Subject: Four-wheel robot chassis platform

Hello,

We sell robotics equipment by catalogue to schools, university labs and small workshops. Customers keep asking for an outdoor four-wheel robot chassis: a radio-controlled, battery-driven carrier with a plain deck, which they can drill for their own equipment. We expect to sell 100 a year.

It should carry 100 kg spread over the deck, at 4 km/h, on tarmac, grass and gravel. Fully loaded, it must turn on the spot on dry tarmac and climb a 15 degree ramp. It must also stay put on that ramp with the power off. We need two hours on a charge at a mean draw of 400 W.

It has to pass a 900 mm doorway and fit a lift 1,400 mm deep. The deck should offer at least 850 x 400 mm, no more than 500 mm above the ground, with 90 mm clear under the body. Please keep the machine under 110 kg. It will stand in rain and mud, but won't be hosed or submerged.

At one end we want an emergency stop, a main switch, a light switch and a battery readout, all in the 22 mm panel size (IEC 60947-5-1) that we stock. The stop must work without software and halt the loaded machine within 1 m. The radio should also switch four attachments.

Our charger gives 29.2 V at 8 A through an electric bicycle plug of the T pattern. Customers do their own repairs with hand tools, so please keep the kinds of spare parts few.

Regards,
Product management

**Design reasoning**

**What turning on the spot costs**

I work with 200 kg all up: 100 kg of payload and a machine of about 100 kg. Each wheel then carries 490 N.

A steered axle is easy on the motors, but it can't turn the machine on the spot. Driving the two sides at different speeds can, with no steering parts. The price is tyre scrub. With an 800 mm wheelbase and a 636 mm track, each wheel stands 511 mm from the centre, and 400/511 of its friction acts against the drive. On a 193 mm tyre radius that is 490 x 0.78 x 0.193 = 74 Nm times the friction coefficient: 52 Nm at 0.7 and 73 Nm at 0.98. The 15 degree ramp needs only 200 x 9.81 x sin 15° x 0.193 / 4 = 25 Nm, so scrub sizes the drives.

**One drive for every corner**

One motor a side with a chain to both wheels would have to give 104 Nm and would put a long chain in the mud. I use four equal gearmotors. Each has a 24 V, 350 W brushed motor giving 1.11 Nm at 3,000 rpm. For 4 km/h the wheel turns at 55 rpm, which asks for about 54.5:1.

A worm gear would hold the ramp by itself. A worm that holds is less than 50% efficient, though, so it gives under 1.11 x 54.5 x 0.5 = 30 Nm, too little to turn. Two spur stages, 10:74 and 11:81, give 1.11 x 54.5 x 0.9 = 54 Nm rated, and 87 Nm at the driver's 30 A limit.

The motor's axis sits 42 mm above the wheel's. On the wheel axis, the 101 mm can would cut into the body's floor; raised, it clears the floor by 14.5 mm. The same gearmotor turned half round serves the other side, so one spare fits all four corners.

**Holding a ramp with the power off**

Spur gears run backwards, and a shorted motor resists only while it turns. Each armature therefore carries a spring-applied brake of 1.5 Nm. A brake at the wheel would need 82 Nm for the same effect. Four of them hold 4 x 1.5 x 54.5 / 0.193 = 1,690 N at the tyres, against the ramp's 508 N. The brake is sunk into the motor's end cap, which leaves 26 mm to the body wall.

**Shafts, bearings and housing**

Scrub loads the wheel's shaft more than weight does. At a friction of 1, the side force is 490 x 318/511 = 305 N, acting 193 mm below the axis: 59 Nm. The output shaft is 20 mm 42CrMo4 in two 6204 bearings with centres 34.5 mm apart. The outer one sees (490 x 80 + 305 x 193) / 34.5 = 2.8 kN in the vertical plane, before gear forces, and its static rating is about 6.5 kN.

The countershaft and both gears are case-hardened 16MnCr5. The housing is two A356 sand castings, bored for the bearings. At 400 sets a year I don't want a die, and sand gives the ribs and lugs that milling from solid would waste metal on. It asks for 1.5 degrees of draft and 1.5 mm of machining stock.

**A body that makes room for the motors**

The body is S235 sheet, laser cut, folded, welded and powder coated; none of it needs a press tool. A 3 mm inverted tray, 1,006 x 444 mm with 60 mm skirts, carries the drives. A 2 mm box stands on it. A straight box as wide as the battery bay would run into the motors, so it is 362 mm wide in the middle and steps in to 230 mm at the ends.

The wheels try to twist the skirts. Corner plates close the tray's corners from below, 8 mm nut plates back the side skirts, and a 6 mm motor plate spreads the load of each gearmotor.

There is no suspension. At 4 km/h the tyres take the small bumps, but on rough ground one wheel may go light.

**Energy and the power path**

Two hours at 400 W is 800 Wh. Lead-acid at about 30 Wh/kg would weigh 27 kg even if it could be emptied. A 25.6 V, 40 Ah lithium iron phosphate pack holds 1,024 Wh in 10 kg, and it sits low in the wide bay.

Four motors draw 4 x 18.7 = 75 A rated and 120 A for seconds. Drive power runs in 16 mm² cable through a 100 A fuse and a 150 A contactor to a driver board with one bridge per motor. Finned rails cool the board and stand on a bare aluminium plate.

The stop button lies in series with the contactor's coil. The driver's software then brakes the motors into a 1 ohm resistor. As drawn, relays short them and the parking brakes set within a second, with or without software. In a full second, a machine whose software has failed would roll 1.1 m before anything gripped. A timer circuit on the driver board must therefore cut the coils of relays and brakes after 0.2 s, which leaves them 0.1 s to act. It has still to be added.

Each machine is to come with a hand-held 2.4 GHz transmitter of the receiver's make, already paired. It has six channels: two sticks that spring back to the middle drive the two sides, and four switches work the attachments.

**Leads that stay out of the mud**

Each motor has one jointless 7.2 mm lead, carrying the motor's and the brake's cores. It goes down through the ledge, across the shielded corner and up into the box from the open channel in the middle, where a short run is exposed. The motor plug is 8.2 x 15.6 mm, 17.6 mm across its corners, so it passes the 19 mm bushing and no joint is left outside.

**Assembly and service**

The body is welded and coated first. Gearmotors are built on the bench, hung on two dowels and held by four M8 bolts, which a hex key reaches past the hub. The equipment plate is also built on the bench. It is lowered in 30 mm forward of its place and slid back under the rim. The battery is the last device to be connected; then the wheels and the deck go on. The deck comes off with six M6 bolts.

**Check against the brief**

- **Payload, 100 kg:** to be tested. I estimate about 50 MPa in the welded body.
- **Speed, 4 km/h:** met on tarmac, 55 rpm x 1.21 m = 4.0 km/h. Drag and grip on grass and gravel have to be tried with the load on.
- **Turning loaded on tarmac:** met by calculation, within rated torque to a friction of 0.7 and, for seconds at a time, within peak to 87 / 74 = 1.18.
- **15 degree ramp:** met, 25 Nm needed against 54 Nm. Held with the power off at 3.3 times the load.
- **Two hours at 400 W:** met, 1,024 / 400 = 2.56 hours from full to empty.
- **Doorway and lift:** met, 784 mm wide over the tyres' moulding whiskers and 1,186 mm long.
- **Deck:** met, 980 x 470 mm at 440 mm. Six bolt heads stand 6.6 mm above it. It is 3 mm steel and comes off for drilling; the customer must seal each hole against rain.
- **Ground clearance, 90 mm:** met, 110 mm at the corners before the tyres squat.
- **Mass, 110 kg:** met by calculation, the parts add up to about 100 kg. The first machine has to be weighed.
- **Rain and mud:** to be tested. The deck lies on a foam gasket, the output shafts have lip seals and the floor has drains.
- **Panel controls:** met, four 22 mm devices on one sloping face.
- **Stop within 1 m, without software:** missed as drawn, since with failed software the second before relays and brakes act can take 1.1 m by itself. The figures that follow count on the 0.2 s timer. With the driver braking I estimate 0.3 m on the level: in its 0.2 s it slows the machine at about 2.05 m/s² to 0.70 m/s, over 0.18 m. Another 0.07 m pass until relays and brakes act, and the brakes then halt it in 410 x 0.70² / (2 x 1,690) = 0.06 m. If its software has failed, the machine rolls freely for 0.3 s. The geared armatures make its 200 kg act like about 410 kg, so down the ramp it gains 508 / 410 = 1.24 m/s². It rolls 1.11 x 0.3 + 1.24 x 0.3² / 2 = 0.39 m and reaches 1.48 m/s. The brakes' 1,690 - 508 = 1,182 N then halt it in 410 x 1.48² / (2 x 1,182) = 0.38 m, which makes 0.77 m in all. On the level it is 0.48 m. Before the machine is sold, a test must show that it halts loaded within 1 m, down the ramp as well as on the level, and that relays, brakes and gears bear the jolt, which comes each time the button is pressed at full speed.
- **Four switched attachments:** met, by a four-channel relay unit. The customer must add a fused supply for the attachments and a cable gland for their wires.
- **Charger:** to be tested. The inlet matches, and 40 Ah at 8 A takes 5 hours. But a diode keeps the inlet's pins dead, so the charger must start without sensing the battery's voltage.
- **Repairs with few spares:** met, one gearmotor serves all four corners, provided the spare has the longer lead of the nose end.
- **Yearly volume, 100:** the processes suit it; not costed.

The weak spots are these. The parking brakes have no hand release, so pushing a dead machine means unplugging the shorted motors under the deck and feeding 24 V to the brakes' plugs. Anyone pinned by it would have to wait for that, and on the ramp nothing would then hold the loaded machine's 508 N. No machine may be delivered without a release, in reach with the deck on, that frees motors and brakes only while it is held, even with a flat battery. This need is missed: how the release lifts four brakes and opens the motors' shorts without the battery, and where its handle goes, have still to be worked out. So slim a brake needs a supplier's confirmation. At peak torque the countershaft's outer 608 bearing carries about 12.5 Nm / (6.9 mm x cos 20°) x 27/40 = 1.3 kN, close to its static rating of about 1.4 kN. Its load in the jolt of a stop has to be worked out before the machine is sold; if that exceeds the rating, the bearing must grow or the jolt be softened. The driver's switching losses and heat need a bench test. The motors have no encoders, so the machine won't hold a line by itself. The driver's firmware is still to be written, and its ramps and current limits have to be tried on the loaded machine. The model doesn't have the release, the timer circuit, the transmitter or the firmware yet.

design.py (build123d, millimetres) builds the pieces and their assembly, and ends with product, the parts list, where each made piece names the folder of its shop programs. Its other words: bodies: what moves as one, the first standing still; joins: how the copies of a body hold; joints: a tree, each at 0 in the pose drawn; holds_by: the pair that keeps a setting, or hand, or load; couples: gears, screws, belts and cables; rolls: how it runs on the floor; cables: drawn only; order: each copy with the way it comes from, and how far; show: about six seconds of the product at work; along: threaded on before the wire is fixed; carries: the load of its use; yearly: how many are made in a year; spec: the ratings, loads, sizes and flows of such a product; drives: what moves each axis; tools: tool points with their payload. Part 1 of 3:

FILE: design.py
"""Four-wheel skid-steer robot chassis: x runs across, y from the control panel to the nose, z up from the ground."""
import functools
import math

from build123d import *


# ---- Vehicle
WHEELBASE = 800
TRACK = 636
TYRE_R = 193
FLOOR_Z = 170  # top of the tray; the body's heights count from here
CORNERS = [(1, -1), (1, 1), (-1, 1), (-1, -1)]  # signs of x and y
CLEAR = {3: 3.4, 4: 4.5, 5: 5.5, 6: 6.6, 8: 9, 10: 11}  # ISO 273 clearance holes
PITCH = {3: 0.5, 4: 0.7, 5: 0.8, 6: 1, 8: 1.25, 10: 1.5, 16: 2}
CLINCH_HOLE, CLINCH_D, CLINCH_H = 5.4, 7.9, 2  # clinch nuts M4
# Closed clinch nuts keep the floor tight: hole, flange and its height, barrel, whole length, depth of the thread
BLIND_NUT, BLIND_SHANK = {4: (6.35, 8, 2.7, 5.2, 11.2, 7.1), 6: (8.75, 11.1, 3.4, 7.8, 14.3, 7.8)}, 1.4

# ---- Tray; sheet is bent with an inside radius of its thickness
TRAY_W, TRAY_L, TRAY_H, TRAY_T = 444, 1006, 60, 3
SHEET_T = 2
SEAM = 0.2  # gap at welded edges
RELIEF = 2
EDGE_BREAK = 0.3  # on the cut edges that a hand meets; those of the body are sanded to it when its welds are dressed
NOTCH_H, NOTCH_RUN = 21, 29  # the notches in the skirts, and the run of their sloping ends
END_NOTCH, SIDE_NOTCH = 72, 241  # half lengths at the top
CORNER_WEB_Y = 290  # the corner plates turn up here; the corner boxes stay open toward the middle
STIFFENER_W, STIFFENER_H, STIFFENER_T = 40, 20, 3  # channel under the floor
STIFFENER_Y = (-40, 165)
BUSH_HOLE, BUSH_BORE, BUSH_L, BUSH_BARB = 22.2, 19, 11.5, 0.5  # a motor's lead goes down through the ledge, plug and all, in a snap bushing
GROMMET_X, GROMMET_HOLE, GROMMET_LIP = 45, 20, 2.5  # and comes up into the box from the open channel between the corner boxes
BUSH_Y = 366  # under the motor's rear end
DRAIN_D, DRAIN_Y = 5, 340
NUT_PLATE_L, NUT_PLATE_H, NUT_PLATE_T = 56, 50, 8  # two behind each drive take its bolts and back the skirt from bend to corner plate
NUT_PLATE_AT = (55, -54.5)  # in the drive's frame

# ---- Box and deck
WAIST_X, BAY_X, BAY_Y = 115, 181, 312  # outside of the narrow ends, and of the wide bay
BOX_H = 264
FLANGE_W, FLANGE_SHORT = 30, 20  # top flanges, and how far they stop from an upright bend
END_W, END_LIP_Y = 300, 473
CONTROL_LINE = [(-END_LIP_Y, BOX_H), (-495, BOX_H), (-570, 146), (-570, 43), (-504.3, -8)]  # outside, in y and z
NOSE_LINE = [(END_LIP_Y, BOX_H), (495, BOX_H), (564, 202), (564, 68), (504.6, -7)]
DECK_W, DECK_L, DECK_T, DECK_CORNER = 470, 980, 3, 2
DECK_END_BOLT, DECK_MID_BOLT = (98, 398), 164
DECK_BOLTS = [(s * x, y) for x, y in [(DECK_END_BOLT[0], -DECK_END_BOLT[1]), (DECK_MID_BOLT, 0), DECK_END_BOLT] for s in (-1, 1)]
RIVET_NUT_HOLE = 9  # the deck is drawn down onto the nuts' heads
DECK_GASKET_T, DECK_GASKET_W, DECK_GASKET_INSET = 4.5, 26, 2  # soft closed-cell foam, squeezed to the 3 of those heads
END_TAB, END_TAB_PLAY = 3, 1  # the walls' ends reach down over the tray's bend and close the gap to the end panels
AERIAL_Y, AERIAL_DOWN, AERIAL_L = 360, 17, 60  # one aerial stands out of each wall under the deck's edge, above the tyres

# ---- Panel devices (IEC 60947-5-1, 22 mm), charging socket (electric bicycle T pattern), lamps
DEVICE_HOLE, DEVICE_PITCH, DEVICE_DOWN = 22.3, 54, 68  # the last from the slope's top edge
BARREL_D, BARREL_L, BEZEL_D, BEZEL_H, DEVICE_DEEP = 22, 16, 29, 11, 45
MUSHROOM_D, MUSHROOM_H, BUTTON_TRAVEL = 40, 24, 4
DEVICE_TERMINAL = 14
SOCKET_Z, SOCKET_CUT, SOCKET_SCREWS = 86, (27.5, 20), 40
SOCKET_FLANGE, SOCKET_FACE, SOCKET_DEEP, LID_HINGE = 3, 6, 16, (14, 6)
LAMP_X, LAMP_Z, LAMP_D, LAMP_L, STEM_D, STEM_L, STEM_HOLE = 59, 150, 22, 20, 10, 14, 10.5

# ---- Drive, in its own frame: z runs out along the wheel's axis from the motor plate, y is up
PLATE_T, PLATE_HALF, PLATE_TOP, PLATE_FOOT = 6, 80, 16, -80
DRIVE_X = TRAY_W / 2 + PLATE_T
PLATE_BOLTS = [(-68, -54), (68, -54)]
MOUNT_R, MOUNT_ANGLES = 65, (0, 180, 230, 310)  # the last two bolts also pass through the skirt
MOTOR_UP, MOTOR_D, SPIGOT_D = 42, 101, 94
RING_Z, SPIGOT_Z, CAN_Z, CAP_Z = -9, -12, -69, -79
TIE_R, TIE_ANGLES, TIE_L, TIE_SEAT, TIE_DEPTH = 40, (135, 315), 70, -73.5, 12.5  # tie bolts
LEAD_D, LEAD_ASIDE, LEAD_DOWN, LEAD_Z = 7.2, 38, 16, -73  # one sheathed lead leaves through the rim of the end cap
# Gears, shafts and bearings inside the housing
MODULE_1, MOTOR_TEETH, FIRST_TEETH = 0.7, 10, 74
MODULE_2, PINION_TEETH, OUTPUT_TEETH = 1.25, 11, 81
SHIFT, BACKLASH, PRESSURE_ANGLE = 0.4, 0.08, 20  # the motor's pinion keeps its full teeth
CASE_DEPTH_1, CASE_DEPTH_2 = 0.15, 0.25  # each stage's teeth are hardened a fifth of their module deep, and keep a tough core
CENTRES_1 = MODULE_1 * (MOTOR_TEETH + FIRST_TEETH) / 2
CENTRES_2 = MODULE_2 * (PINION_TEETH + OUTPUT_TEETH) / 2
COUNTER_ANGLE = 90 - math.degrees(math.acos((CENTRES_2**2 + MOTOR_UP**2 - CENTRES_1**2) / (2 * CENTRES_2 * MOTOR_UP)))
BEARINGS = {"6204": (20, 47, 14), "6001": (12, 28, 8), "608": (8, 22, 7)}
INNER_6204_Z, OUTER_6204_Z, INNER_608_Z, OUTER_608_Z, FRONT_6001_Z, REAR_608_Z = 3, 37.5, -4, 36, -10, -76
POCKET_RELIEF = 0.7  # keeps a pocket's floor off the inner ring
END_FLOAT = 0.25  # in the cover's pockets, so that its screws never load the bearings
WAVE_ROOM, WAVE_FREE, WAVE_T = 1.2, 1.6, 0.25  # a wave washer behind the rear bearing takes up the scatter of case, can and armature
COVER_6204_FLOOR, COVER_608_FLOOR = OUTER_6204_Z + BEARINGS["6204"][2] + END_FLOAT, OUTER_608_Z + BEARINGS["608"][2] + END_FLOAT
RELIEF_6204, RELIEF_608, PINION_HOLE = 34, 16, 19
ANVIL_HOLE = 9  # a press pin backs the countershaft through the case; the sealed bearing closes the hole, and the motor covers it
FIRST_Z, FIRST_TOP, FIRST_HUB_D, FIRST_BORE = 5.5, 13.5, 22, 11
PINION_Z, PINION_TOP = 17.5, 34.5
GEAR_Z, GEAR_TOP, GEAR_HUB_TOP, GEAR_HUB_D, GEAR_BORE = 19.5, 33.5, 35.5, 38, 22
GEAR_HOLE_D, GEAR_HOLE_R, GEAR_HOLES = 18, 32, 6
COLLAR_D, SHAFT_D, SHAFT_END, THREAD_D, THREAD_RELIEF = 27, 20, 119, 16, (13, 4)
SEAL_D, SEAL_OD, SEAL_W, SEAL_Z = 28, 40, 7, 53
PRESS, SLIP = 0.03, 0.03  # on the shaft's diameter
GEAR_PRESS = 0.05  # s6 in the output gear's H6 bore: the seat itself carries the reversing torque, and spares the short key
JOURNALS = {name: bore + (0.01 if bore > 10 else 0.005) for name, (bore, _, _) in BEARINGS.items()}  # k5
SEATS = {name: outside + 0.01 for name, (_, outside, _) in BEARINGS.items()}  # H7: the outer rings stand still, and slide in by hand
LEAD_IN = 0.5
# DIN 6885 A keys: width, length, depth in the shaft, depth in the hub, middle along the shaft; the keyways' corner radii of 0.2 are left out
FIRST_KEY, GEAR_KEY, HUB_KEY = (4, 10, 2.5, 1.8, 11.5), (6, 14, 3.5, 2.8, 27.5), (6, 25, 3.5, 2.8, 78)
# Housing: two sand castings that meet metal to metal, with anaerobic flange sealant, and are packed with grease for life;
# the small fillets where lugs and bosses meet the walls are left out
DRAFT, CAST_STOCK, CAST_FILLET = 1.5, 1.5, 3
CASE_R, BULGE_R, ROOM_R, BULGE_ROOM_R, BOSS_R = 58.5, 33, 53.5, 28.5, 28.5
CASE_FLOOR, SPLIT_Z = 4, 17
MOUNT_LUG_R, SCREW_LUG_R, DOWEL_LUG_R, RIB_R = 9.5, 6.5, 6, 2.5
PRY_D, PRY_DEEP, PRY_ANGLES = 10, 1.5, (20, 160)  # notches in the joint face, to lever the cover off
FLANGE_Z, CEILING_Z, DOME_Z, COUNTER_BOSS_Z, SNOUT_Z = 24.5, 35.5, 40, 48, 60.5
DOME_R, COUNTER_BOSS_R, PINION_ROOM_R, SNOUT_R, CORED_D, CORED_DEEP = 57.5, 19, 14.5, 30, 43, 14
SPOT_FACE, SEAT_Z = {5: 10, 8: 17}, {5: 23, 8: 22}
MOUNT_WASHER_D, MOUNT_WASHER_T = 16, 1.6  # at 15 N m it presses the casting with 75 MPa
COVER_SCREW_DEPTH = 13.5
DOWEL_D, DOWEL_L, DOWEL_Z = 5, 32, -5  # the dowels stand out of the case on both sides: they guide the cover, and carry the drive on its plate
DOWEL_PLAY, PLATE_PLAY = 0.05, 0.1
TAP_SHORT = 1.5  # a blind thread ends this far above the bottom of its hole
# Parking brake: a slim spring-applied unit, sunk into the back of the end cap round the boss of the rear bearing
PARK_NM, PARK_VOLTS, PARK_WATTS = 1.5, 24, 8
PARK_D, PARK_BORE, PARK_SUNK, PARK_PLAY, REAR_BOSS_D = 60, 27.5, 7.5, 0.1, 27
PARK_FLANGE_D, PARK_FLANGE_T, PARK_WALL, PARK_COVER_T = 66, 1, 1.5, 2
PARK_GAP, PARK_PLATE_D, PARK_PLATE_T, PARK_DISC_D, PARK_DISC_T, PARK_HUB_D = 0.15, 56, 2.5, 48, 2.5, 14
PARK_GUIDE_R, PARK_GUIDE_D = 26, 2
PARK_SCREW_R, PARK_ANGLES, PARK_EAR_D, PARK_SCREW_L, PARK_SCREW_DEPTH = 35, (45, 165, 285), 9, 8, 8.5
PARK_WIRE_X, PARK_WIRE_WAY = 27, 5  # the coil's tags lie in a notch; a passage joins it to the lead's channel
STUB_D, STUB_FLATS, STUB_Z, STUB_HOLE = BEARINGS["608"][0], 6, (-85, -78), 10  # two flats on the armature's rear end turn the disc

# ---- Hub and wheel
HUB_Z, HUB_BOSS_D, HUB_FLANGE_D, HUB_FLANGE_T, HUB_PILOT_D, HUB_PILOT_H = 63, 42, 114, 10, 50, 6
WHEEL_Z = TRACK / 2 - DRIVE_X
RIM_T, WHEEL_PCD = 2.5, 90
HUB_FACE = WHEEL_Z - RIM_T
HUB_TOP = HUB_FACE + HUB_PILOT_H
SEAT_END = HUB_TOP - 0.5  # the nut clamps the hub, not the shoulder
RIM_LINE = [(HUB_PILOT_D / 2 + 0.2, 0), (60, 0), (64, 5), (72, 5), (76, 30), (89, 38), (89, 57), (98, 57), (100.5, 64)]  # 7 inch bead seat
VALVE_AT, VALVE_LEAN, VALVE_TURN, VALVE_HOLE, VALVE_L = (74.1, 18), 81, -110, 8.8, 24  # in the well: it clears the gearbox with the wheel on either way round
CROWN_R, ROW_PAIRS, LUG_DRAFT, LUG_DEEP, HOLLOW_DEEP = 182, 12, 13, 34, 5
BEAD, FITTING_LINE = [(100, 57), (103, 60.5), (106, 63.3)], (106.4, 64.9)  # radius and half width
SIDEWALL = [(108, 64.6), (121, 69), (137, 70.5), (150, 69)]
CROWN = [(153, 69), (169, 58), (177, 41)]
CHAMBER = [(100, 49), (120, 62), (140, 64), (162, 53), (171, 36)]
TREAD = [(154, 71), (178, 64), (187.5, 41)]
# Lugs and their hollows: along the tread, across it
CHEVRON = [(0.5, 7), (-9.5, 31.5), (5.5, 36.5), (22.5, 7)]
CHEVRON_HOLLOW = [(6.5, 4.5), (-2, 27), (1.5, 28.5), (15.5, 4.5)]
SPLIT_LUG = [(6, 7), (-10, 36), (1, 41.5), (9, 38), (23, 7)]
SPLIT_HOLLOW = [(9, 13), (-2.5, 34), (2, 35.5), (14, 13)]
SHOULDER_LUG = [(-11, 0), (-11, 26), (11, 26), (11, 0), (0, 4)]
SHOULDER_HOLLOW = [(-6, 6), (-6, 11), (6, 11), (6, 6), (0, 7.5)]
SHOULDER_FROM = (46, 50)  # beside a chevron, beside a split pair
TYRE_TURN = [9, -6, 0, -4]
SPEWS, SPEW_D, SPEW_L, SPEW_RINGS = 24, 1.2, 5, [(113, 66), (146, 69)]  # whiskers from the mould's vents

# ---- Electrics under the deck
VOLTS, MOTOR_AMPS, PEAK_AMPS, BRAKE_OHMS = 25.6, 18.7, 30, 1
BATTERY_W, BATTERY_L, BATTERY_H, BATTERY_Y = 168, 260, 208, 60
BATTERY_POST, POST_H, TERMINAL_DEEP = (55, 95), 5, 13
BATTERY_THREADS = {1: 6, -1: 8}  # plus and minus are unlike, so that neither lug goes on the wrong post
PAD_T, PAD_SQUEEZE, CRADLE_H, CRADLE_L = 6, 2, 25, 240  # the foam takes up the scatter of battery and strap
STRAP_W, STRAP_FOOT, STRAP_BOLT = 40, 26, 147
BATTERY_Z = SHEET_T + PAD_T - PAD_SQUEEZE
SHELF_Y, SHELF_L, SHELF_W, SHELF_H, SHELF_FOOT = -205, 200, 256, 18, 149
SHELF_BOLTS = [(x, y) for x in (-139, 139) for y in (-60, 60)]
DRIVER_X = -35
BOARD_W, BOARD_L, BOARD_T, BOARD_HOLE = 148, 170, 1.6, 3.4
RAIL_X, RAIL_W, RAIL_L, RAIL_BASE, RAIL_HOLE = 47, 46, 196, 6, 5  # the rails go onto the board first, and find their place on the plate in wide holes
FIN_T, FIN_H, FIN_PITCH, FINS = 2.4, 24, 7.5, 3
BOARD_SCREW_X, BOARD_SCREW_Y, RAIL_SCREW_Y = 62, (-78, 0, 78), (-91, 91)
THERMAL_PAD_T, THERMAL_SQUEEZE = 0.5, 0.05
BOARD_Z = SHELF_H + RAIL_BASE + THERMAL_PAD_T - THERMAL_SQUEEZE
BRIDGE_Y, MOTOR_SOCKET, MOTOR_FUSE = 37, (30, 15), (14.5, 11)  # a motor's socket and fuse count from the middle of its bridge
BRAKE_SOCKET, BRAKE_FUSE, FUSE_PEG = (-36, 79), (-34, 70), 2.4
# XT connectors: width, length, height of socket and plug, pitch and diameter of the pins
XT60, XT30 = (8.2, 15.6, 16, 8, 7.2, 4.5), (5.2, 10.2, 10, 6, 5, 1.8)
BOARD_STUDS = [(14, 74), (-14, 74)]  # plus, minus
STUD_D, STUD_H, STUD_BLOCK, STUD_BLOCK_H = 6, 10, 13, 8
STUD_PIN, STUD_PIN_PITCH, STUD_PINS = 1.85, 3.5, 4  # the terminal's solder pins stand in a square
SIGNAL_SOCKET, SIGNAL_H, SIGNAL_PINS, SIGNAL_PITCH = (24, -79), 10, 6, 2.5
PARK_SOCKET_X, PARK_SOCKET_STEP, PARK_PINS = 43, 7.5, 2  # the brakes' sockets stand in a row between the right bridges
SIGNAL_WIRE_D = 1.6  # AWG 22; a JST XH contact takes 0.33 mm2 and 1.9 over the insulation at most
MODULE_X, MODULE_EARS, EAR_T = 91, 26, 3
MODULES = FUSE_BLOCK, CHARGE_DIODE, CONVERTER, RELAY_UNIT, RECEIVER = (72, 50, 24), (32, 22, 16), (1, 32, 18), (-39, 40, 20), (-76, 26, 14)  # y on the shelf, length, height
MODULE_W = 42
SWITCHGEAR_X, CONTACTOR_Y, MAIN_FUSE_Y, SWITCHGEAR_EARS = 122, -5, 130, 36
CONTACTOR_H, CONTACTOR_POLE, MAIN_FUSE_H, MAIN_FUSE_POLE = 64, 13, 22, 15
RESISTOR_AT, RESISTOR_SCREWS, RESISTOR_L, RESISTOR_H, RESISTOR_TAG = (-120, 45), (37, 35), 65, 24, 41  # 100 W in an aluminium case; the floor takes its heat
LUG_T, LUG_L, LUG_BARREL = 1.5, 24, 8
CLIP_X, CLIP_Y = 159, (-50, 200)

# ---- Rivet nuts, as sold
RIVET_NUT_D = 6  # thread
RIVET_NUT_BODY = 8.9  # body diameter
RIVET_NUT_HEAD = 13  # head diameter
RIVET_NUT_HT = 3  # head thickness
RIVET_NUT_L = 17  # whole length before setting
RIVET_NUT_TL = 6.5  # threaded length, at the far end
RIVET_NUT_NECK = 7.2  # bore of the thin-walled neck

UP = (Align.CENTER, Align.CENTER, Align.MIN)
DOWN = (Align.CENTER, Align.CENTER, Align.MAX)


def polar(r, angle, about=(0, 0)):
    return (about[0] + r * math.cos(math.radians(angle)), about[1] + r * math.sin(math.radians(angle)))


def tip_radius(module, teeth, shift):
    return module * (teeth / 2 + 1 + shift)


MOTOR_AT = (0, MOTOR_UP)
COUNTER_AT = polar(CENTRES_2, COUNTER_ANGLE)
MOUNTS = [polar(MOUNT_R, a) for a in MOUNT_ANGLES]
SKIRT_BOLTS = MOUNTS[2:] + PLATE_BOLTS
COVER_SCREWS = [polar(63.5, 140), polar(63.5, 270), polar(38, 0, COUNTER_AT), polar(38, 120, COUNTER_AT)]
DOWELS = [polar(62, 205), polar(62, 335)]
RIBS = [polar(CASE_R, 115), polar(BULGE_R, 35, COUNTER_AT), polar(BULGE_R, 80, COUNTER_AT)]
PRY_NOTCHES = [polar(CASE_R + PRY_D / 4, a) for a in PRY_ANGLES]
TIES = [polar(TIE_R, a, MOTOR_AT) for a in TIE_ANGLES]
WHEEL_BOLTS = [polar(WHEEL_PCD / 2, a) for a in (45, 135, 225, 315)]
LEAD_OUT_X = DRIVE_X + LEAD_Z
BUSHES, GROMMETS = ([(sx * x, sy * BUSH_Y) for sx, sy in CORNERS] for x in (LEAD_OUT_X, GROMMET_X))
STRAP_BOLTS = [(0, BATTERY_Y + s * STRAP_BOLT) for s in (-1, 1)]
FLOOR_M6 = STRAP_BOLTS + [(x, SHELF_Y + y) for x, y in SHELF_BOLTS]
FLOOR_M4 = [(SWITCHGEAR_X, y + s * SWITCHGEAR_EARS) for y in (CONTACTOR_Y, MAIN_FUSE_Y) for s in (-1, 1)]
FLOOR_M4 += [(RESISTOR_AT[0] + sx * RESISTOR_SCREWS[0] / 2, RESISTOR_AT[1] + sy * RESISTOR_SCREWS[1] / 2) for sx, sy in CORNERS]
SHELF_RAIL_M4 = [(DRIVER_X + s * BOARD_SCREW_X, y) for s in (-1, 1) for y in RAIL_SCREW_Y]
SHELF_MODULE_M4 = [(MODULE_X + s * MODULE_EARS, m[0]) for m in MODULES for s in (-1, 1)]
BOARD_SCREWS = [(s * BOARD_SCREW_X, y) for s in (-1, 1) for y in BOARD_SCREW_Y]
MOTOR_SOCKETS, MOTOR_FUSES = ([(sx * x, sy * BRIDGE_Y + sx * y) for sx, sy in CORNERS] for x, y in (MOTOR_SOCKET, MOTOR_FUSE))
PARK_SOCKETS = [(PARK_SOCKET_X - k * PARK_SOCKET_STEP, 0) for k in range(len(CORNERS))]
WALL_LINE = [(WAIST_X, CONTROL_LINE[2][0]), (WAIST_X, -BAY_Y), (BAY_X, -BAY_Y), (BAY_X, BAY_Y), (WAIST_X, BAY_Y), (WAIST_X, NOSE_LINE[2][0])]
DEVICE_X = [(k - 1.5) * DEVICE_PITCH for k in range(4)]


# ---------------------------------------------------------------- Sketches that several pieces share
def rounded(corners):
    """A polygon; a third number rounds that corner."""
    with BuildSketch() as sketch:
        Polygon(*[c[:2] for c in corners], align=None)
        for x, y, radius in (c for c in corners if len(c) == 3 and c[2]):
            fillet(sketch.vertices().sort_by_distance((x, y, 0))[0], radius)
    return sketch.sketch


def beside(points, distance):
    """The line that runs at this distance to the left of the points."""
    ways = [(Vector(b) - Vector(a)).normalized() for a, b in zip(points, points[1:])]
    lefts = [Vector(-w.Y, w.X) for w in ways]
    moves = [(a + b) * (distance / (1 + a.dot(b))) for a, b in zip(lefts[:1] + lefts, lefts + lefts[-1:])]
    return [(x + m.X, y + m.Y) for (x, y), m in zip(points, moves)]


def bent_strip(points, t):
    """Section of a sheet that lies to the left of the points (t negative: to the right)."""
    turns = [(Vector(b) - Vector(a)).cross(Vector(c) - Vector(b)).Z * t > 0 for a, b, c in zip(points, points[1:], points[2:])]
    near = [0, *(abs(t) * (2 if outside else 1) for outside in turns), 0]
    far = [0, *(abs(t) * (1 if outside else 2) for outside in turns), 0]
    return rounded([(*p, r) for p, r in zip(points, near)] + [(*p, r) for p, r in zip(beside(points, t), far)][::-1])


def both_sides(half):
    """A line that is symmetric about its second axis, from its right half."""
    return [(-p[0], *p[1:]) for p in half[::-1]] + list(half)


def tooth_gaps(module, teeth, shift, backlash=BACKLASH):
    """The gaps of an involute gear that has a tooth on +x."""
    alpha = math.radians(PRESSURE_ANGLE)
    pitch_r = module * teeth / 2
    base_r, root_r, tip_r = pitch_r * math.cos(alpha), pitch_r - module * (1.25 - shift), tip_radius(module, teeth, shift)
    thickness = module * (math.pi / 2 + 2 * shift * math.tan(alpha)) - backlash

    def flank(r, side):
        roll = math.acos(min(base_r / r, 1))
        half_tooth = thickness / (2 * pitch_r) + math.tan(alpha) - alpha - math.tan(roll) + roll
        return polar(r, side * (180 / teeth - math.degrees(half_tooth)))

    low, high = root_r + 0.25 * module, tip_r + 0.1 * module
    left, right = ([flank(low + (high - low) * k / 6, side) for k in range(7)] for side in (1, -1))
    with BuildSketch() as gap:
        with BuildLine():
            Spline(*left)
            Spline(*right)
            ThreePointArc(left[0], (root_r, 0), right[0])
            ThreePointArc(left[-1], (high, 0), right[-1])
        make_face()
    with BuildSketch() as gaps:
        with PolarLocations(0, teeth, start_angle=180 / teeth):
            add(gap.sketch)
    return gaps.sketch


def revolved(profile):
    """A solid of revolution about z from its half section (radius, z)."""
    with BuildPart() as solid:
        with BuildSketch(Plane.XZ):
            add(rounded(profile))
        revolve(axis=Axis.Z)
    return solid.part


def shaft_keyway(key, seat_d):
    """Closed keyway on +x."""
    width, length, depth, _, middle = key
    with BuildPart() as way:
        with BuildSketch(Plane.YZ.offset(seat_d / 2 - depth)):
            with Locations((0, middle)):
                SlotOverall(length, width, rotation=90)
        extrude(amount=depth + 1)
    return way.part


def hub_keyway(key, bore):
    with BuildSketch() as way:
        Rectangle(bore / 2 + key[3], key[0], align=(Align.MIN, Align.CENTER))
    return way.sketch


def bore_line(d, low, high):
    """A through bore with a lead-in at both ends, from the top down."""
    return [(d / 2 + LEAD_IN, high), (d / 2, high - LEAD_IN), (d / 2, low + LEAD_IN), (d / 2 + LEAD_IN, low)]


def land(d, low, high, lead_low=0.0, lead_high=0.0):
    """One diameter of a turned piece, from the bottom up, with its chamfers."""
    start = [(d / 2 - lead_low, low), (d / 2, low + lead_low)] if lead_low else [(d / 2, low)]
    return start + ([(d / 2, high - lead_high), (d / 2 - lead_high, high)] if lead_high else [(d / 2, high)])


# ---------------------------------------------------------------- Body
def skirt_notch(half):
    return rounded(both_sides([(half, NOTCH_H - TRAY_H, 10), (half + NOTCH_RUN, -TRAY_H), (half + NOTCH_RUN, -TRAY_H - 1)]))


def tray_blank():
    """Its four corner seams and their reliefs are welded shut and dressed; they are drawn as folded"""
    bend = 2 * TRAY_T
    flat_w, flat_l = TRAY_W - 2 * bend, TRAY_L - 2 * bend
    with BuildPart() as tray:
        with BuildSketch(Plane.XZ):
            add(bent_strip(both_sides([(TRAY_W / 2, 0), (TRAY_W / 2, -TRAY_H)]), -TRAY_T))
        extrude(amount=flat_l / 2 - RELIEF, both=True)
        with BuildSketch(Plane.YZ):
            add(bent_strip(both_sides([(TRAY_L / 2, 0), (TRAY_L / 2, -TRAY_H)]), -TRAY_T))
        extrude(amount=flat_w / 2 - RELIEF, both=True)
        with Locations((0, 0, -bend)):  # below their bends the skirts run on into the corners
            with GridLocations(TRAY_W - TRAY_T, 0, 2, 1):
                Box(TRAY_T, TRAY_L - 2 * (TRAY_T + SEAM), TRAY_H - bend, align=DOWN)
            with GridLocations(0, TRAY_L - TRAY_T, 1, 2):
                Box(TRAY_W, TRAY_T, TRAY_H - bend, align=DOWN)
        with BuildSketch(Plane.XZ):
            add(skirt_notch(END_NOTCH))
        extrude(amount=TRAY_L, both=True, mode=Mode.SUBTRACT)
        with BuildSketch(Plane.YZ):
            add(skirt_notch(SIDE_NOTCH))
            with Locations(*[(s * WHEELBASE / 2 + x, TYRE_R - FLOOR_Z + y) for s in (-1, 1) for x, y in SKIRT_BOLTS]):
                Circle(CLEAR[8] / 2)
        extrude(amount=TRAY_W, both=True, mode=Mode.SUBTRACT)
        with BuildSketch():
            for places, d in ((BUSHES, BUSH_HOLE), (GROMMETS, GROMMET_HOLE), (FLOOR_M6, BLIND_NUT[6][0]), (FLOOR_M4, BLIND_NUT[4][0]), ([(0, -DRAIN_Y), (0, DRAIN_Y)], DRAIN_D)):
                with Locations(*places):
                    Circle(d / 2)
        extrude(amount=-TRAY_T, mode=Mode.SUBTRACT)
    return tray.part


def make_tray():
    with BuildPart() as tray:
        add(tray_blank())
        lower = tray.edges().filter_by(lambda edge: edge.bounding_box().max.Z < NOTCH_H - TRAY_H + SEAM)
        chamfer(lower.filter_by(lambda edge: edge.length > TRAY_T + SEAM), EDGE_BREAK)
    return tray.part


CORNER_PLATE_W = TRAY_W / 2 - TRAY_T - END_NOTCH - SEAM


def make_corner_plate():
    length, height = TRAY_L / 2 - TRAY_T - CORNER_WEB_Y - SEAM, TRAY_H - TRAY_T
    with BuildPart() as plate:
        with BuildSketch(Plane.YZ):
            add(bent_strip([(0, height), (0, 0), (length, 0)], SHEET_T))
        extrude(amount=CORNER_PLATE_W / 2, both=True)
        chamfer(plate.edges().filter_by(Axis.Y).group_by(Axis.Z)[-1], 5)  # clears the tray's bend
    return plate.part


NUT_PLATE_HOLES = [(x - NUT_PLATE_AT[0], y - NUT_PLATE_AT[1]) for x, y in SKIRT_BOLTS if x > 0]


def make_nut_plate():
    with BuildPart() as plate:
        Box(NUT_PLATE_L, NUT_PLATE_H, NUT_PLATE_T)
        with Locations(*NUT_PLATE_HOLES):
            Hole(4)  # M8
    return plate.part


STIFFENER_L = TRAY_W - 4 * TRAY_T - 2


def make_stiffener():
    with BuildPart() as channel:
        with BuildSketch(Plane.YZ):
            Rectangle(STIFFENER_W, STIFFENER_H, align=(Align.CENTER, Align.MIN))
            with Locations((0, STIFFENER_T)):
                Rectangle(STIFFENER_W - 2 * STIFFENER_T, STIFFENER_H, align=(Align.CENTER, Align.MIN), mode=Mode.SUBTRACT)
        extrude(amount=STIFFENER_L / 2, both=True)
    return channel.part


@functools.cache
def side_wall():
    """The reliefs beside its top flanges are welded shut, so that the gasket lies on an unbroken rim; they are drawn as cut"""
    control, nose = beside(CONTROL_LINE, SHEET_T + SEAM), beside(NOSE_LINE, -SHEET_T - SEAM)
    bend, flange_end = 2 * SHEET_T, END_LIP_Y - 1 - RELIEF
    flanges = [(WAIST_X, -flange_end, -BAY_Y - FLANGE_SHORT), (BAY_X, FLANGE_SHORT - BAY_Y, BAY_Y - FLANGE_SHORT), (WAIST_X, BAY_Y + FLANGE_SHORT, flange_end)]
    with BuildPart() as wall:
        with BuildSketch(Plane.XY.offset(-END_TAB)):
            add(bent_strip(WALL_LINE, SHEET_T))
        extrude(amount=END_TAB + BOX_H)
        with BuildSketch(Plane.YZ):  # the ends follow the inside of control panel and nose
            ends = [[(s * flange_end, BOX_H + 1), (s * flange_end, line[0][1]), *[(*p, SHEET_T) for p in line[1:-1]], line[-1]] for s, line in ((-1, control), (1, nose))]
            add(rounded(ends[0] + ends[1][::-1]))
            add(rounded(both_sides([(TRAY_L / 2 + END_TAB_PLAY, 0, 2 * TRAY_T), (TRAY_L / 2 + END_TAB_PLAY, -TRAY_H)])), mode=Mode.SUBTRACT)
        extrude(amount=TRAY_W, mode=Mode.INTERSECT)
        for x, start, end in flanges:
            with Locations((x, (start + end) / 2, BOX_H - bend - RELIEF)):
                Box(2 * bend, end - start + 2 * RELIEF, 2 * bend, align=UP, mode=Mode.SUBTRACT)
            with BuildSketch(Plane.XZ.offset(-end)):
                add(bent_strip([(x, BOX_H - bend - RELIEF), (x, BOX_H), (x - FLANGE_W, BOX_H)], SHEET_T))
            extrude(amount=end - start)
        with BuildSketch(Plane.XY.offset(BOX_H)):
            with Locations(*[p for p in DECK_BOLTS if p[0] > 0]):
                Circle(RIVET_NUT_HOLE / 2)
        extrude(amount=-SHEET_T, mode=Mode.SUBTRACT)
    return wall.part


def aerial_plane(side):
    return Plane((side * WAIST_X, side * AERIAL_Y, BOX_H - AERIAL_DOWN), x_dir=(0, side, 0), z_dir=(side, 0, 0))


def make_right_wall():
    with BuildPart() as wall:
        add(side_wall())
        with Locations(aerial_plane(1)):
            Hole(STEM_HOLE / 2, SHEET_T)
    return wall.part


def make_left_wall():
    with BuildPart() as wall:
        add(side_wall())
        mirror(about=Plane.YZ, mode=Mode.REPLACE)
        with Locations(aerial_plane(-1)):
            Hole(STEM_HOLE / 2, SHEET_T)
    return wall.part


def make_rim_plate():
    """It joins the top flanges across a step of the wall, and is welded in flush, so that the gasket lies on its full width all round"""
    inside = SHEET_T + SEAM
    bay_end, waist_end = BAY_Y - FLANGE_SHORT + SEAM, BAY_Y + FLANGE_SHORT - SEAM
    with BuildPart() as plate:
        with BuildSketch():
            add(rounded([(BAY_X - inside, bay_end), (BAY_X - inside, BAY_Y - inside, SHEET_T), (WAIST_X - inside, BAY_Y - inside, SHEET_T + inside), (WAIST_X - inside, waist_end),
                         (WAIST_X - FLANGE_W, waist_end), (WAIST_X - FLANGE_W, BAY_Y - FLANGE_W, 5), (BAY_X - FLANGE_W - SEAM, BAY_Y - FLANGE_W), (BAY_X - FLANGE_W - SEAM, bay_end)]))
        extrude(amount=SHEET_T)
    return plate.part


SLOPE = (Vector(0, *CONTROL_LINE[2]) - Vector(0, *CONTROL_LINE[1])).normalized()
DEVICE_PLANE = Plane(Vector(0, *CONTROL_LINE[1]) + SLOPE * DEVICE_DOWN, x_dir=(1, 0, 0), z_dir=(0, SLOPE.Z, -SLOPE.Y))
SOCKET_PLANE = Plane((0, CONTROL_LINE[2][0], SOCKET_Z), x_dir=(1, 0, 0), z_dir=(0, -1, 0))
LAMP_PLANE = Plane((0, NOSE_LINE[2][0], LAMP_Z), x_dir=(-1, 0, 0), z_dir=(0, 1, 0))


def control_panel_blank():
    with BuildPart() as panel:
        with BuildSketch(Plane.YZ):
            add(bent_strip(CONTROL_LINE, SHEET_T))
        extrude(amount=END_W / 2, both=True)
        with BuildSketch(DEVICE_PLANE):
            with Locations(*[(x, 0) for x in DEVICE_X]):
                Circle(DEVICE_HOLE / 2)
        with BuildSketch(SOCKET_PLANE):
            RectangleRounded(*SOCKET_CUT, 1.5)
            with GridLocations(SOCKET_SCREWS, 0, 2, 1):
                Circle(CLINCH_HOLE / 2)
        extrude(amount=-2 * SHEET_T, mode=Mode.SUBTRACT)
    return panel.part


def side_edges(panel):
    """The edges of an end panel that stand out beside the box."""
    levels = panel.edges().group_by(Axis.X)
    return levels[0] + levels[-1]


def make_control_panel():
    with BuildPart() as panel:
        add(control_panel_blank())
        chamfer(side_edges(panel), EDGE_BREAK)
    return panel.part


def nose_blank():
    with BuildPart() as nose:
        with BuildSketch(Plane.YZ):
            add(bent_strip(NOSE_LINE, -SHEET_T))
        extrude(amount=END_W / 2, both=True)
        with BuildSketch(LAMP_PLANE):
            with GridLocations(2 * LAMP_X, 0, 2, 1):
                Circle(STEM_HOLE / 2)
        extrude(amount=-SHEET_T, mode=Mode.SUBTRACT)
    return nose.part


def make_nose():
    with BuildPart() as nose:
        add(nose_blank())
        chamfer(side_edges(nose), EDGE_BREAK)
    return nose.part


def deck_blank():
    with BuildPart() as deck:
        with BuildSketch():
            RectangleRounded(DECK_W, DECK_L, DECK_CORNER)
            with Locations(*DECK_BOLTS):
                Circle(CLEAR[6] / 2 + 0.7, mode=Mode.SUBTRACT)  # play for the weldment
        extrude(amount=DECK_T)
    return deck.part


def make_deck():
    with BuildPart() as deck:
        add(deck_blank())
        chamfer([edge for face in deck.faces().filter_by(Axis.Z) for edge in face.outer_wire().edges()], EDGE_BREAK)
    return deck.part


def make_deck_gasket():
    def rim(inset, end):
        side = beside([(WAIST_X, -end), *WALL_LINE[1:-1], (WAIST_X, end)], inset)
        return rounded([(x, y, 3) for x, y in side] + [(-x, y, 3) for x, y in side[::-1]])

    with BuildPart() as gasket:
        with BuildSketch():
            add(rim(DECK_GASKET_INSET, DECK_L / 2 - 1))
            add(rim(DECK_GASKET_INSET + DECK_GASKET_W, END_LIP_Y), mode=Mode.SUBTRACT)
            with Locations(*DECK_BOLTS):
                Circle(RIVET_NUT_HEAD / 2 + 0.5, mode=Mode.SUBTRACT)
        extrude(amount=DECK_GASKET_T)
    return gasket.part


# ---------------------------------------------------------------- Drive
def motor_plate_blank():
    with BuildPart() as plate:
        with BuildSketch():
            add(rounded(both_sides([(PLATE_HALF, PLATE_TOP, 12), (PLATE_HALF, PLATE_FOOT, 12)])))
            with Locations(MOTOR_AT):
                Circle(MOTOR_D / 2 + 2, mode=Mode.SUBTRACT)
            with Locations(*MOUNTS, *PLATE_BOLTS):
                Circle(CLEAR[8] / 2, mode=Mode.SUBTRACT)
        extrude(amount=PLATE_T)
    return plate.part


def make_motor_plate():
    with BuildPart() as plate:
        add(motor_plate_blank())
        with Locations(*DOWELS):
            Hole((DOWEL_D + PLATE_PLAY) / 2)
    return plate.part


def blended(circles, radius):
    """Circles (centre, radius) that run into each other with fillets."""
    with BuildSketch() as sketch:
        for centre, r in circles:
            inward = math.degrees(math.atan2(-centre[1], -centre[0])) if any(centre) else COUNTER_ANGLE
            with Locations(Location(centre, inward)):
                Circle(r)
        on_two = [v for v in sketch.vertices() if sum(abs(math.dist((v.X, v.Y), c) - r) < 1e-4 for c, r in circles) == 2]
        fillet(on_two, radius)
    return sketch.sketch


@functools.cache
def housing_outline():
    lugs = [(p, r) for places, r in ((MOUNTS, MOUNT_LUG_R), (COVER_SCREWS, SCREW_LUG_R), (DOWELS, DOWEL_LUG_R), (RIBS, RIB_R)) for p in places]
    return blended([((0, 0), CASE_R), (COUNTER_AT, BULGE_R), *lugs], CAST_FILLET)


def gear_room(small_r):
    return blended([((0, 0), ROOM_R), (COUNTER_AT, small_r)], CAST_FILLET)


def drafted(r, height):
    return r - height * math.tan(math.radians(DRAFT))


def pocket(at, d, floor, mouth, relief_d):
    """A bearing pocket with its lead-in and the relief under the inner ring."""
    way = math.copysign(1, mouth - floor)
    deep, past = floor - way * POCKET_RELIEF, mouth + way * 0.3
    return Pos(*at) * revolved([(0, deep), (relief_d / 2, deep), (relief_d / 2, floor), (d / 2, floor), (d / 2, mouth - way * LEAD_IN), (d / 2 + LEAD_IN + 0.3, past), (0, past)])


@functools.cache
def case_casting():
    """The gear case as it leaves the sand, parted at z = 0, with its machining stock."""
    top = SPLIT_Z + CAST_STOCK
    with BuildPart() as room:
        with BuildSketch(Plane.XY.offset(top)):
            add(gear_room(BULGE_ROOM_R))
        extrude(amount=CASE_FLOOR - top, taper=DRAFT)
        with Locations((0, 0, CASE_FLOOR)):  # boss of the inner output bearing
            Cone(drafted(BOSS_R, CASE_FLOOR - top), BOSS_R, top - CASE_FLOOR, align=UP, mode=Mode.SUBTRACT)
        fillet(room.faces().sort_by(Axis.Z)[0].edges(), 2)
    with BuildPart() as casting:
        extrude(housing_outline(), amount=CAST_STOCK, taper=DRAFT)
        mirror(about=Plane.XY, mode=Mode.REPLACE)
        extrude(housing_outline(), amount=top, taper=DRAFT)
        with Locations(MOTOR_AT):  # front shield of the motor
            Cone(MOTOR_D / 2 + CAST_STOCK - 0.4, MOTOR_D / 2 + CAST_STOCK, CAST_STOCK - SPIGOT_Z, align=DOWN)
        with Locations(TIES[0]):
            Cone(7, 6, 6, align=UP)
        add(room.part, mode=Mode.SUBTRACT)
        floor = INNER_6204_Z + CAST_STOCK
        add(revolved([(0, floor), (drafted(CORED_D / 2, top - floor), floor, 2.5), (CORED_D / 2, top), (0, top)]), mode=Mode.SUBTRACT)
    return casting.part


def make_gear_case():
    with BuildPart() as case:
        add(case_casting())
        split(bisect_by=Plane.XY.offset(SPLIT_Z), keep=Keep.BOTTOM)
        back = [(0, SPIGOT_Z), (SPIGOT_D / 2 - LEAD_IN, SPIGOT_Z), (SPIGOT_D / 2, SPIGOT_Z + LEAD_IN), (SPIGOT_D / 2, RING_Z), (MOTOR_D / 2, RING_Z), (MOTOR_D / 2, 0), (140, 0), (140, -20), (0, -20)]
        with Locations(MOTOR_AT):  # spigot, ring and mounting face
            add(revolved(back), mode=Mode.SUBTRACT)
        add(pocket((0, 0), SEATS["6204"], INNER_6204_Z, SPLIT_Z, RELIEF_6204), mode=Mode.SUBTRACT)
        add(pocket(COUNTER_AT, SEATS["608"], INNER_608_Z, CASE_FLOOR, RELIEF_608), mode=Mode.SUBTRACT)
        add(pocket(MOTOR_AT, SEATS["6001"], FRONT_6001_Z + BEARINGS["6001"][2], SPIGOT_Z, PINION_HOLE), mode=Mode.SUBTRACT)
        with Locations(MOTOR_AT):
            Hole(PINION_HOLE / 2)
        with Locations(COUNTER_AT):
            Hole(ANVIL_HOLE / 2)
        with Locations((0, 0, SPLIT_Z)):
            with Locations(*MOUNTS):
                Hole(CLEAR[8] / 2)
            with Locations(*COVER_SCREWS):
                Cylinder(2.5, COVER_SCREW_DEPTH, align=DOWN, mode=Mode.SUBTRACT)
            with Locations(*DOWELS):
                Hole(DOWEL_D / 2)
            with Locations(*PRY_NOTCHES):
                Hole(PRY_D / 2, PRY_DEEP)
        with Locations(*[(x, y, SPIGOT_Z) for x, y in TIES]):
            Cylinder(2.5, TIE_DEPTH, align=UP, mode=Mode.SUBTRACT)
    return case.part


@functools.cache
def cover_room():
    """What the core leaves hollow in the gear cover."""
    low = SPLIT_Z - CAST_STOCK
    with BuildPart() as room:
        with BuildSketch(Plane.XY.offset(low)):
            add(gear_room(PINION_ROOM_R))
        extrude(amount=CEILING_Z - low, taper=DRAFT)
        fillet(room.faces().sort_by(Axis.Z)[-1].edges(), 2)
        add(revolved([(0, CEILING_Z), (CORED_D / 2, CEILING_Z), (drafted(CORED_D / 2, CORED_DEEP), CEILING_Z + CORED_DEEP, 2.5), (0, CEILING_Z + CORED_DEEP)]))
    return room.part

@functools.cache
def cover_body():
    """The outside of the gear cover as it leaves the sand, parted under its joint face, with its machining stock."""
    low = SPLIT_Z - CAST_STOCK
    with BuildPart() as dome:
        with BuildSketch(Plane.XY.offset(low)):
            add(blended([((0, 0), DOME_R + 0.4), (COUNTER_AT, COUNTER_BOSS_R + 0.4)], CAST_FILLET))
        extrude(amount=DOME_Z - low, taper=DRAFT)
        fillet(dome.faces().sort_by(Axis.Z)[-1].edges(), 2.5)
    snout_top, counter_r = SNOUT_Z + CAST_STOCK, COUNTER_BOSS_R - 3.5
    with BuildPart() as body:
        with BuildSketch(Plane.XY.offset(low)):
            add(housing_outline())
        extrude(amount=FLANGE_Z - low, taper=DRAFT)
        add(dome.part)
        add(revolved([(0, CEILING_Z), (SNOUT_R + 5, CEILING_Z), (SNOUT_R + 5, DOME_Z), (SNOUT_R, DOME_Z, 4), (drafted(SNOUT_R, snout_top - DOME_Z), snout_top), (0, snout_top)]))
        with Locations(COUNTER_AT):
            add(revolved([(0, CEILING_Z), (counter_r, CEILING_Z), (drafted(counter_r, COUNTER_BOSS_Z - CEILING_Z), COUNTER_BOSS_Z, 3), (0, COUNTER_BOSS_Z)]))
    return body.part


def make_gear_cover():
    with BuildPart() as cover:
        add(cover_body())
        add(cover_room(), mode=Mode.SUBTRACT)
        split(bisect_by=Plane.XY.offset(SPLIT_Z), keep=Keep.TOP)
        split(bisect_by=Plane.XY.offset(SNOUT_Z), keep=Keep.BOTTOM)
        add(pocket((0, 0), SEATS["6204"], COVER_6204_FLOOR, CEILING_Z, SEAL_OD), mode=Mode.SUBTRACT)
        add(pocket((0, 0), SEAL_OD, COVER_6204_FLOOR, SNOUT_Z, SEAL_OD - 2), mode=Mode.SUBTRACT)
        add(pocket(COUNTER_AT, SEATS["608"], COVER_608_FLOOR, CEILING_Z, RELIEF_608), mode=Mode.SUBTRACT)
        for places, size in ((MOUNTS, 8), (COVER_SCREWS, 5)):
            with Locations(*[(x, y, SEAT_Z[size]) for x, y in places]):
                Hole(CLEAR[size] / 2)
                Cylinder(SPOT_FACE[size] / 2, DOME_Z, align=UP, mode=Mode.SUBTRACT)
        with Locations(*DOWELS):
            Hole((DOWEL_D + DOWEL_PLAY) / 2)
    return cover.part


COUNTER_JOURNAL = JOURNALS["608"]
COUNTER_SHOULDER = INNER_608_Z + BEARINGS["608"][2]
COUNTER_END = OUTER_608_Z + BEARINGS["608"][2]
COUNTERSHAFT_LINE = [*land(COUNTER_JOURNAL, INNER_608_Z, COUNTER_SHOULDER, lead_low=LEAD_IN),
                     *land(FIRST_BORE + PRESS, COUNTER_SHOULDER, PINION_Z, lead_low=LEAD_IN),
                     *land(2 * tip_radius(MODULE_2, PINION_TEETH, SHIFT), PINION_Z, PINION_TOP, LEAD_IN, LEAD_IN),
                     *land(FIRST_BORE, PINION_TOP, OUTER_608_Z),
                     *land(COUNTER_JOURNAL, OUTER_608_Z, COUNTER_END, lead_high=LEAD_IN)]


def make_countershaft():
    with BuildPart() as shaft:
        add(revolved([(0, INNER_608_Z), *COUNTERSHAFT_LINE, (0, COUNTER_END)]))
        with BuildSketch(Plane.XY.offset(PINION_Z)):
            add(tooth_gaps(MODULE_2, PINION_TEETH, SHIFT))
        extrude(amount=PINION_TOP - PINION_Z, mode=Mode.SUBTRACT)
        add(shaft_keyway(FIRST_KEY, FIRST_BORE), mode=Mode.SUBTRACT)
    return shaft.part


FIRST_WHEEL_LINE = [*land(2 * tip_radius(MODULE_1, FIRST_TEETH, -SHIFT), FIRST_Z, FIRST_TOP, 0.3, 0.3), *land(FIRST_HUB_D, FIRST_TOP, PINION_Z, lead_high=LEAD_IN)]


def make_first_wheel():
    with BuildPart() as wheel:
        add(revolved(FIRST_WHEEL_LINE + bore_line(FIRST_BORE, FIRST_Z, PINION_Z)))
        with BuildSketch(Plane.XY.offset(FIRST_Z)):
            add(tooth_gaps(MODULE_1, FIRST_TEETH, -SHIFT))
            add(hub_keyway(FIRST_KEY, FIRST_BORE))
        extrude(amount=PINION_Z - FIRST_Z, mode=Mode.SUBTRACT)
    return wheel.part


OUTPUT_GEAR_LINE = [*land(2 * tip_radius(MODULE_2, OUTPUT_TEETH, -SHIFT), GEAR_Z, GEAR_TOP, LEAD_IN, LEAD_IN), *land(GEAR_HUB_D, GEAR_TOP, GEAR_HUB_TOP, lead_high=LEAD_IN)]
GEAR_HOLE_PLACES = [polar(GEAR_HOLE_R, (k + 0.5) * 360 / GEAR_HOLES) for k in range(GEAR_HOLES)]


def make_output_gear():
    with BuildPart() as gear:
        add(revolved(OUTPUT_GEAR_LINE + bore_line(GEAR_BORE, GEAR_Z, GEAR_HUB_TOP)))
        with BuildSketch(Plane.XY.offset(GEAR_Z)):
            add(tooth_gaps(MODULE_2, OUTPUT_TEETH, -SHIFT))
            add(hub_keyway(GEAR_KEY, GEAR_BORE))
            with Locations(*GEAR_HOLE_PLACES):
                Circle(GEAR_HOLE_D / 2)
        extrude(amount=GEAR_HUB_TOP - GEAR_Z, mode=Mode.SUBTRACT)
    return gear.part


JOURNAL = JOURNALS["6204"]
SLEEVE_Z = OUTER_6204_Z + BEARINGS["6204"][2]
GEAR_SEAT_END, JOURNAL_END = GEAR_HUB_TOP - 0.2, SLEEVE_Z - 0.5
OUTPUT_SHAFT_LINE = [*land(JOURNAL, INNER_6204_Z, SPLIT_Z, lead_low=LEAD_IN),
                     *land(COLLAR_D, SPLIT_Z, GEAR_Z),
                     *land(GEAR_BORE + GEAR_PRESS, GEAR_Z, GEAR_SEAT_END, lead_high=0.3),
                     *land(JOURNAL, GEAR_SEAT_END, JOURNAL_END),
                     *land(SHAFT_D - SLIP, JOURNAL_END, SEAT_END, lead_high=LEAD_IN),
                     *land(THREAD_D, SEAT_END, SHAFT_END, lead_high=1.5)]


def make_output_shaft():
    relief_d, relief_w = THREAD_RELIEF
    with BuildPart() as shaft:
        add(revolved([(0, INNER_6204_Z), *OUTPUT_SHAFT_LINE, (0, SHAFT_END)]))
        with BuildSketch(Plane.XY.offset(SEAT_END)):
            Circle(SHAFT_D / 2)
            Circle(relief_d / 2, mode=Mode.SUBTRACT)
        extrude(amount=relief_w, mode=Mode.SUBTRACT)
        add(shaft_keyway(GEAR_KEY, GEAR_BORE), mode=Mode.SUBTRACT)
        add(shaft_keyway(HUB_KEY, SHAFT_D), mode=Mode.SUBTRACT)
    return shaft.part


SLEEVE_LINE = land(SEAL_D, SLEEVE_Z, HUB_Z, 0.8, 0.8)


def make_seal_sleeve():
    with BuildPart() as sleeve:
        add(revolved(SLEEVE_LINE + bore_line(SHAFT_D + SLIP, SLEEVE_Z, HUB_Z)))
    return sleeve.part


HUB_LINE = [*land(HUB_BOSS_D, HUB_Z, HUB_FACE - HUB_FLANGE_T, lead_low=1),
            *land(HUB_FLANGE_D, HUB_FACE - HUB_FLANGE_T, HUB_FACE, LEAD_IN, LEAD_IN),
            *land(HUB_PILOT_D, HUB_FACE, HUB_TOP, lead_high=1)]


def make_hub():
    with BuildPart() as hub:
        add(revolved(HUB_LINE + bore_line(SHAFT_D, HUB_Z, HUB_TOP)))
        with BuildSketch(Plane.XY.offset(HUB_Z)):
            add(hub_keyway(HUB_KEY, SHAFT_D))
            with Locations(*WHEEL_BOLTS):
                Circle(5)  # M10
        extrude(amount=HUB_TOP - HUB_Z, mode=Mode.SUBTRACT)
    return hub.part


# ---------------------------------------------------------------- Motor, bought without a front shield
STACK_D, STACK_Z, MAGNET_Z, COMMUTATOR_D, COMMUTATOR_Z, BRUSH_Z = 72, (-49, -22), (-53, -18), 28, (-66.5, -56), -61.5
MOTOR_TIES = [polar(TIE_R, a) for a in TIE_ANGLES]
PARK_SCREWS = [polar(PARK_SCREW_R, a) for a in PARK_ANGLES]
PARK_WIRE_LINE = [(PARK_WIRE_X, 0), (LEAD_ASIDE, 0), (LEAD_ASIDE, -LEAD_DOWN)]


def make_motor_can():
    with BuildPart() as can:
        add(revolved([(SPIGOT_D / 2 + 0.03, CAN_Z), (MOTOR_D / 2, CAN_Z), (MOTOR_D / 2, RING_Z), (SPIGOT_D / 2 + 0.03, RING_Z)]))
    return can.part


def make_motor_magnet():
    with BuildPart() as magnet:
        with BuildSketch(Plane.XY.offset(MAGNET_Z[0])):
            Circle(SPIGOT_D / 2 + 0.03)
            Circle(STACK_D / 2 + 0.8, mode=Mode.SUBTRACT)
            Polygon((0, 0), polar(MOTOR_D, -34), polar(MOTOR_D, 34), align=None, mode=Mode.INTERSECT)
        extrude(amount=MAGNET_Z[1] - MAGNET_Z[0])
    return magnet.part


def make_armature():
    rear_shoulder, pinion = REAR_608_Z + BEARINGS["608"][2], (FIRST_Z - 1, FIRST_TOP + 1)
    shaft = [*land(STUB_D - SLIP, STUB_Z[0], REAR_608_Z, lead_low=LEAD_IN),
             *land(BEARINGS["608"][0], REAR_608_Z, rear_shoulder), *land(12, rear_shoulder, COMMUTATOR_Z[0]), *land(COMMUTATOR_D, *COMMUTATOR_Z),
             *land(16, COMMUTATOR_Z[1], STACK_Z[0]), *land(STACK_D, *STACK_Z), *land(16, STACK_Z[1], FRONT_6001_Z),
             *land(JOURNALS["6001"], FRONT_6001_Z, 0, lead_high=LEAD_IN), *land(2 * tip_radius(MODULE_1, MOTOR_TEETH, SHIFT), 0, pinion[1], lead_high=0.4)]
    with BuildPart() as armature:
        add(revolved([(0, STUB_Z[0]), *shaft, (0, pinion[1])]))
        with BuildSketch(Plane.XZ):  # flats for the brake's disc
            add(rounded([*land(STUB_FLATS - SLIP, *STUB_Z, lead_low=LEAD_IN), (STUB_D, STUB_Z[1]), (STUB_D, STUB_Z[0])]))
            mirror(about=Plane.YZ)
        extrude(amount=STUB_D, both=True, mode=Mode.SUBTRACT)
        with BuildSketch(Plane.XY.offset(STACK_Z[0])):  # slot mouths of the lamination stack
            with PolarLocations(STACK_D / 2, 16):
                Rectangle(8, 2.5)
        extrude(amount=STACK_Z[1] - STACK_Z[0], mode=Mode.SUBTRACT)
        with BuildSketch(Plane.XY.offset(pinion[0])):
            add(tooth_gaps(MODULE_1, MOTOR_TEETH, SHIFT, 0))
        extrude(amount=pinion[1] - pinion[0], mode=Mode.SUBTRACT)
    return armature.part


def make_winding_head():
    with BuildPart() as winding:
        add(revolved([(10, 0), (32, 0), (32, 6.5, 5), (10, 6.5, 5)]))
    return winding.part


def make_motor_end_cap():
    spigot_r, bearing_r = SPIGOT_D / 2, SEATS["608"] / 2
    with BuildPart() as cap:
        add(revolved([(0, CAP_Z), (MOTOR_D / 2, CAP_Z, 1.5), (MOTOR_D / 2, CAN_Z), (spigot_r, CAN_Z), (spigot_r, CAN_Z + 3), (spigot_r - 3, CAN_Z + 3), (spigot_r - 3, CAN_Z),
                      (bearing_r, CAN_Z), (bearing_r, REAR_608_Z - WAVE_ROOM), (0, REAR_608_Z - WAVE_ROOM)]))
        with Locations(*[(x, y, TIE_SEAT) for x, y in MOTOR_TIES]):
            Hole(CLEAR[5] / 2)
            Cylinder(SPOT_FACE[5] / 2, 10, align=DOWN, mode=Mode.SUBTRACT)
        with Locations((LEAD_ASIDE, 2 - LEAD_DOWN, LEAD_Z)):  # channel for the lead
            Box(LEAD_D + 0.4, MOTOR_D / 2, 2 * (CAN_Z - LEAD_Z), align=(Align.CENTER, Align.MAX, Align.CENTER), mode=Mode.SUBTRACT)
        seat_r, floor = (PARK_D + PARK_PLAY) / 2, CAP_Z + PARK_SUNK  # the recess centres the brake
        add(revolved([*land(REAR_BOSS_D, CAP_Z, floor, lead_low=LEAD_IN), (seat_r, floor), (seat_r, CAP_Z + LEAD_IN), (seat_r + LEAD_IN, CAP_Z)]), mode=Mode.SUBTRACT)
        Hole(STUB_HOLE / 2)
        with Locations(*[(x, y, CAP_Z) for x, y in PARK_SCREWS]):
            Cylinder(1.5, PARK_SCREW_DEPTH, align=UP, mode=Mode.SUBTRACT)  # M3
        with BuildSketch(Plane.XY.offset(LEAD_Z)):  # passage for the brake's wires
            add(bent_strip(beside(PARK_WIRE_LINE, PARK_WIRE_WAY / 2), -PARK_WIRE_WAY))
        extrude(amount=CAN_Z - LEAD_Z, both=True, mode=Mode.SUBTRACT)
    return cap.part


def make_wave_washer():
    """Three waves, drawn as high as they are when free."""
    swing, steps = (WAVE_FREE - WAVE_T) / 2, 24
    edges = [Edge.make_spline([(*polar(r, 360 * k / steps), swing * math.cos(6 * math.pi * k / steps) - WAVE_T / 2) for k in range(steps)], periodic=True) for r in (9, 10.8)]
    with BuildPart() as washer:
        add(Solid.extrude(Face.make_surface_from_curves(*edges), (0, 0, WAVE_T)))
    return washer.part


def make_brush_plate():
    with BuildPart() as plate:
        add(revolved([(17, CAN_Z), (36, CAN_Z), (36, CAN_Z + 2), (17, CAN_Z + 2)]))
        with Locations((0, 0, BRUSH_Z - 0.5)):
            with PolarLocations(25, 4, start_angle=45):
                Box(16, 10, 10)
        with Locations((0, 0, BRUSH_Z)):
            with PolarLocations(23, 4, start_angle=45):
                Box(14, 7, 6, mode=Mode.SUBTRACT)
    return plate.part


def make_brush():
    with BuildPart() as brush:
        with Locations((21, 0, BRUSH_Z)):
            Box(18, 7, 6)
        Hole(COMMUTATOR_D / 2 + 0.05)
    return brush.part


# ---------------------------------------------------------------- Parking brake, bought complete; it is drawn without current, braked
PARK_POLE_Z = CAP_Z - PARK_FLANGE_T
PARK_PLATE_Z = PARK_POLE_Z - PARK_GAP - PARK_PLATE_T
PARK_DISC_Z = PARK_PLATE_Z - PARK_DISC_T
PARK_GUIDES = [polar(PARK_GUIDE_R, a) for a in PARK_ANGLES]


def brake_flange():
    with BuildSketch() as flange:
        Circle(PARK_FLANGE_D / 2)
        with Locations(*PARK_SCREWS):
            Circle(PARK_EAR_D / 2)
            Circle(CLEAR[3] / 2, mode=Mode.SUBTRACT)
        Circle(PARK_D / 2 - PARK_WALL, mode=Mode.SUBTRACT)
    return flange.sketch
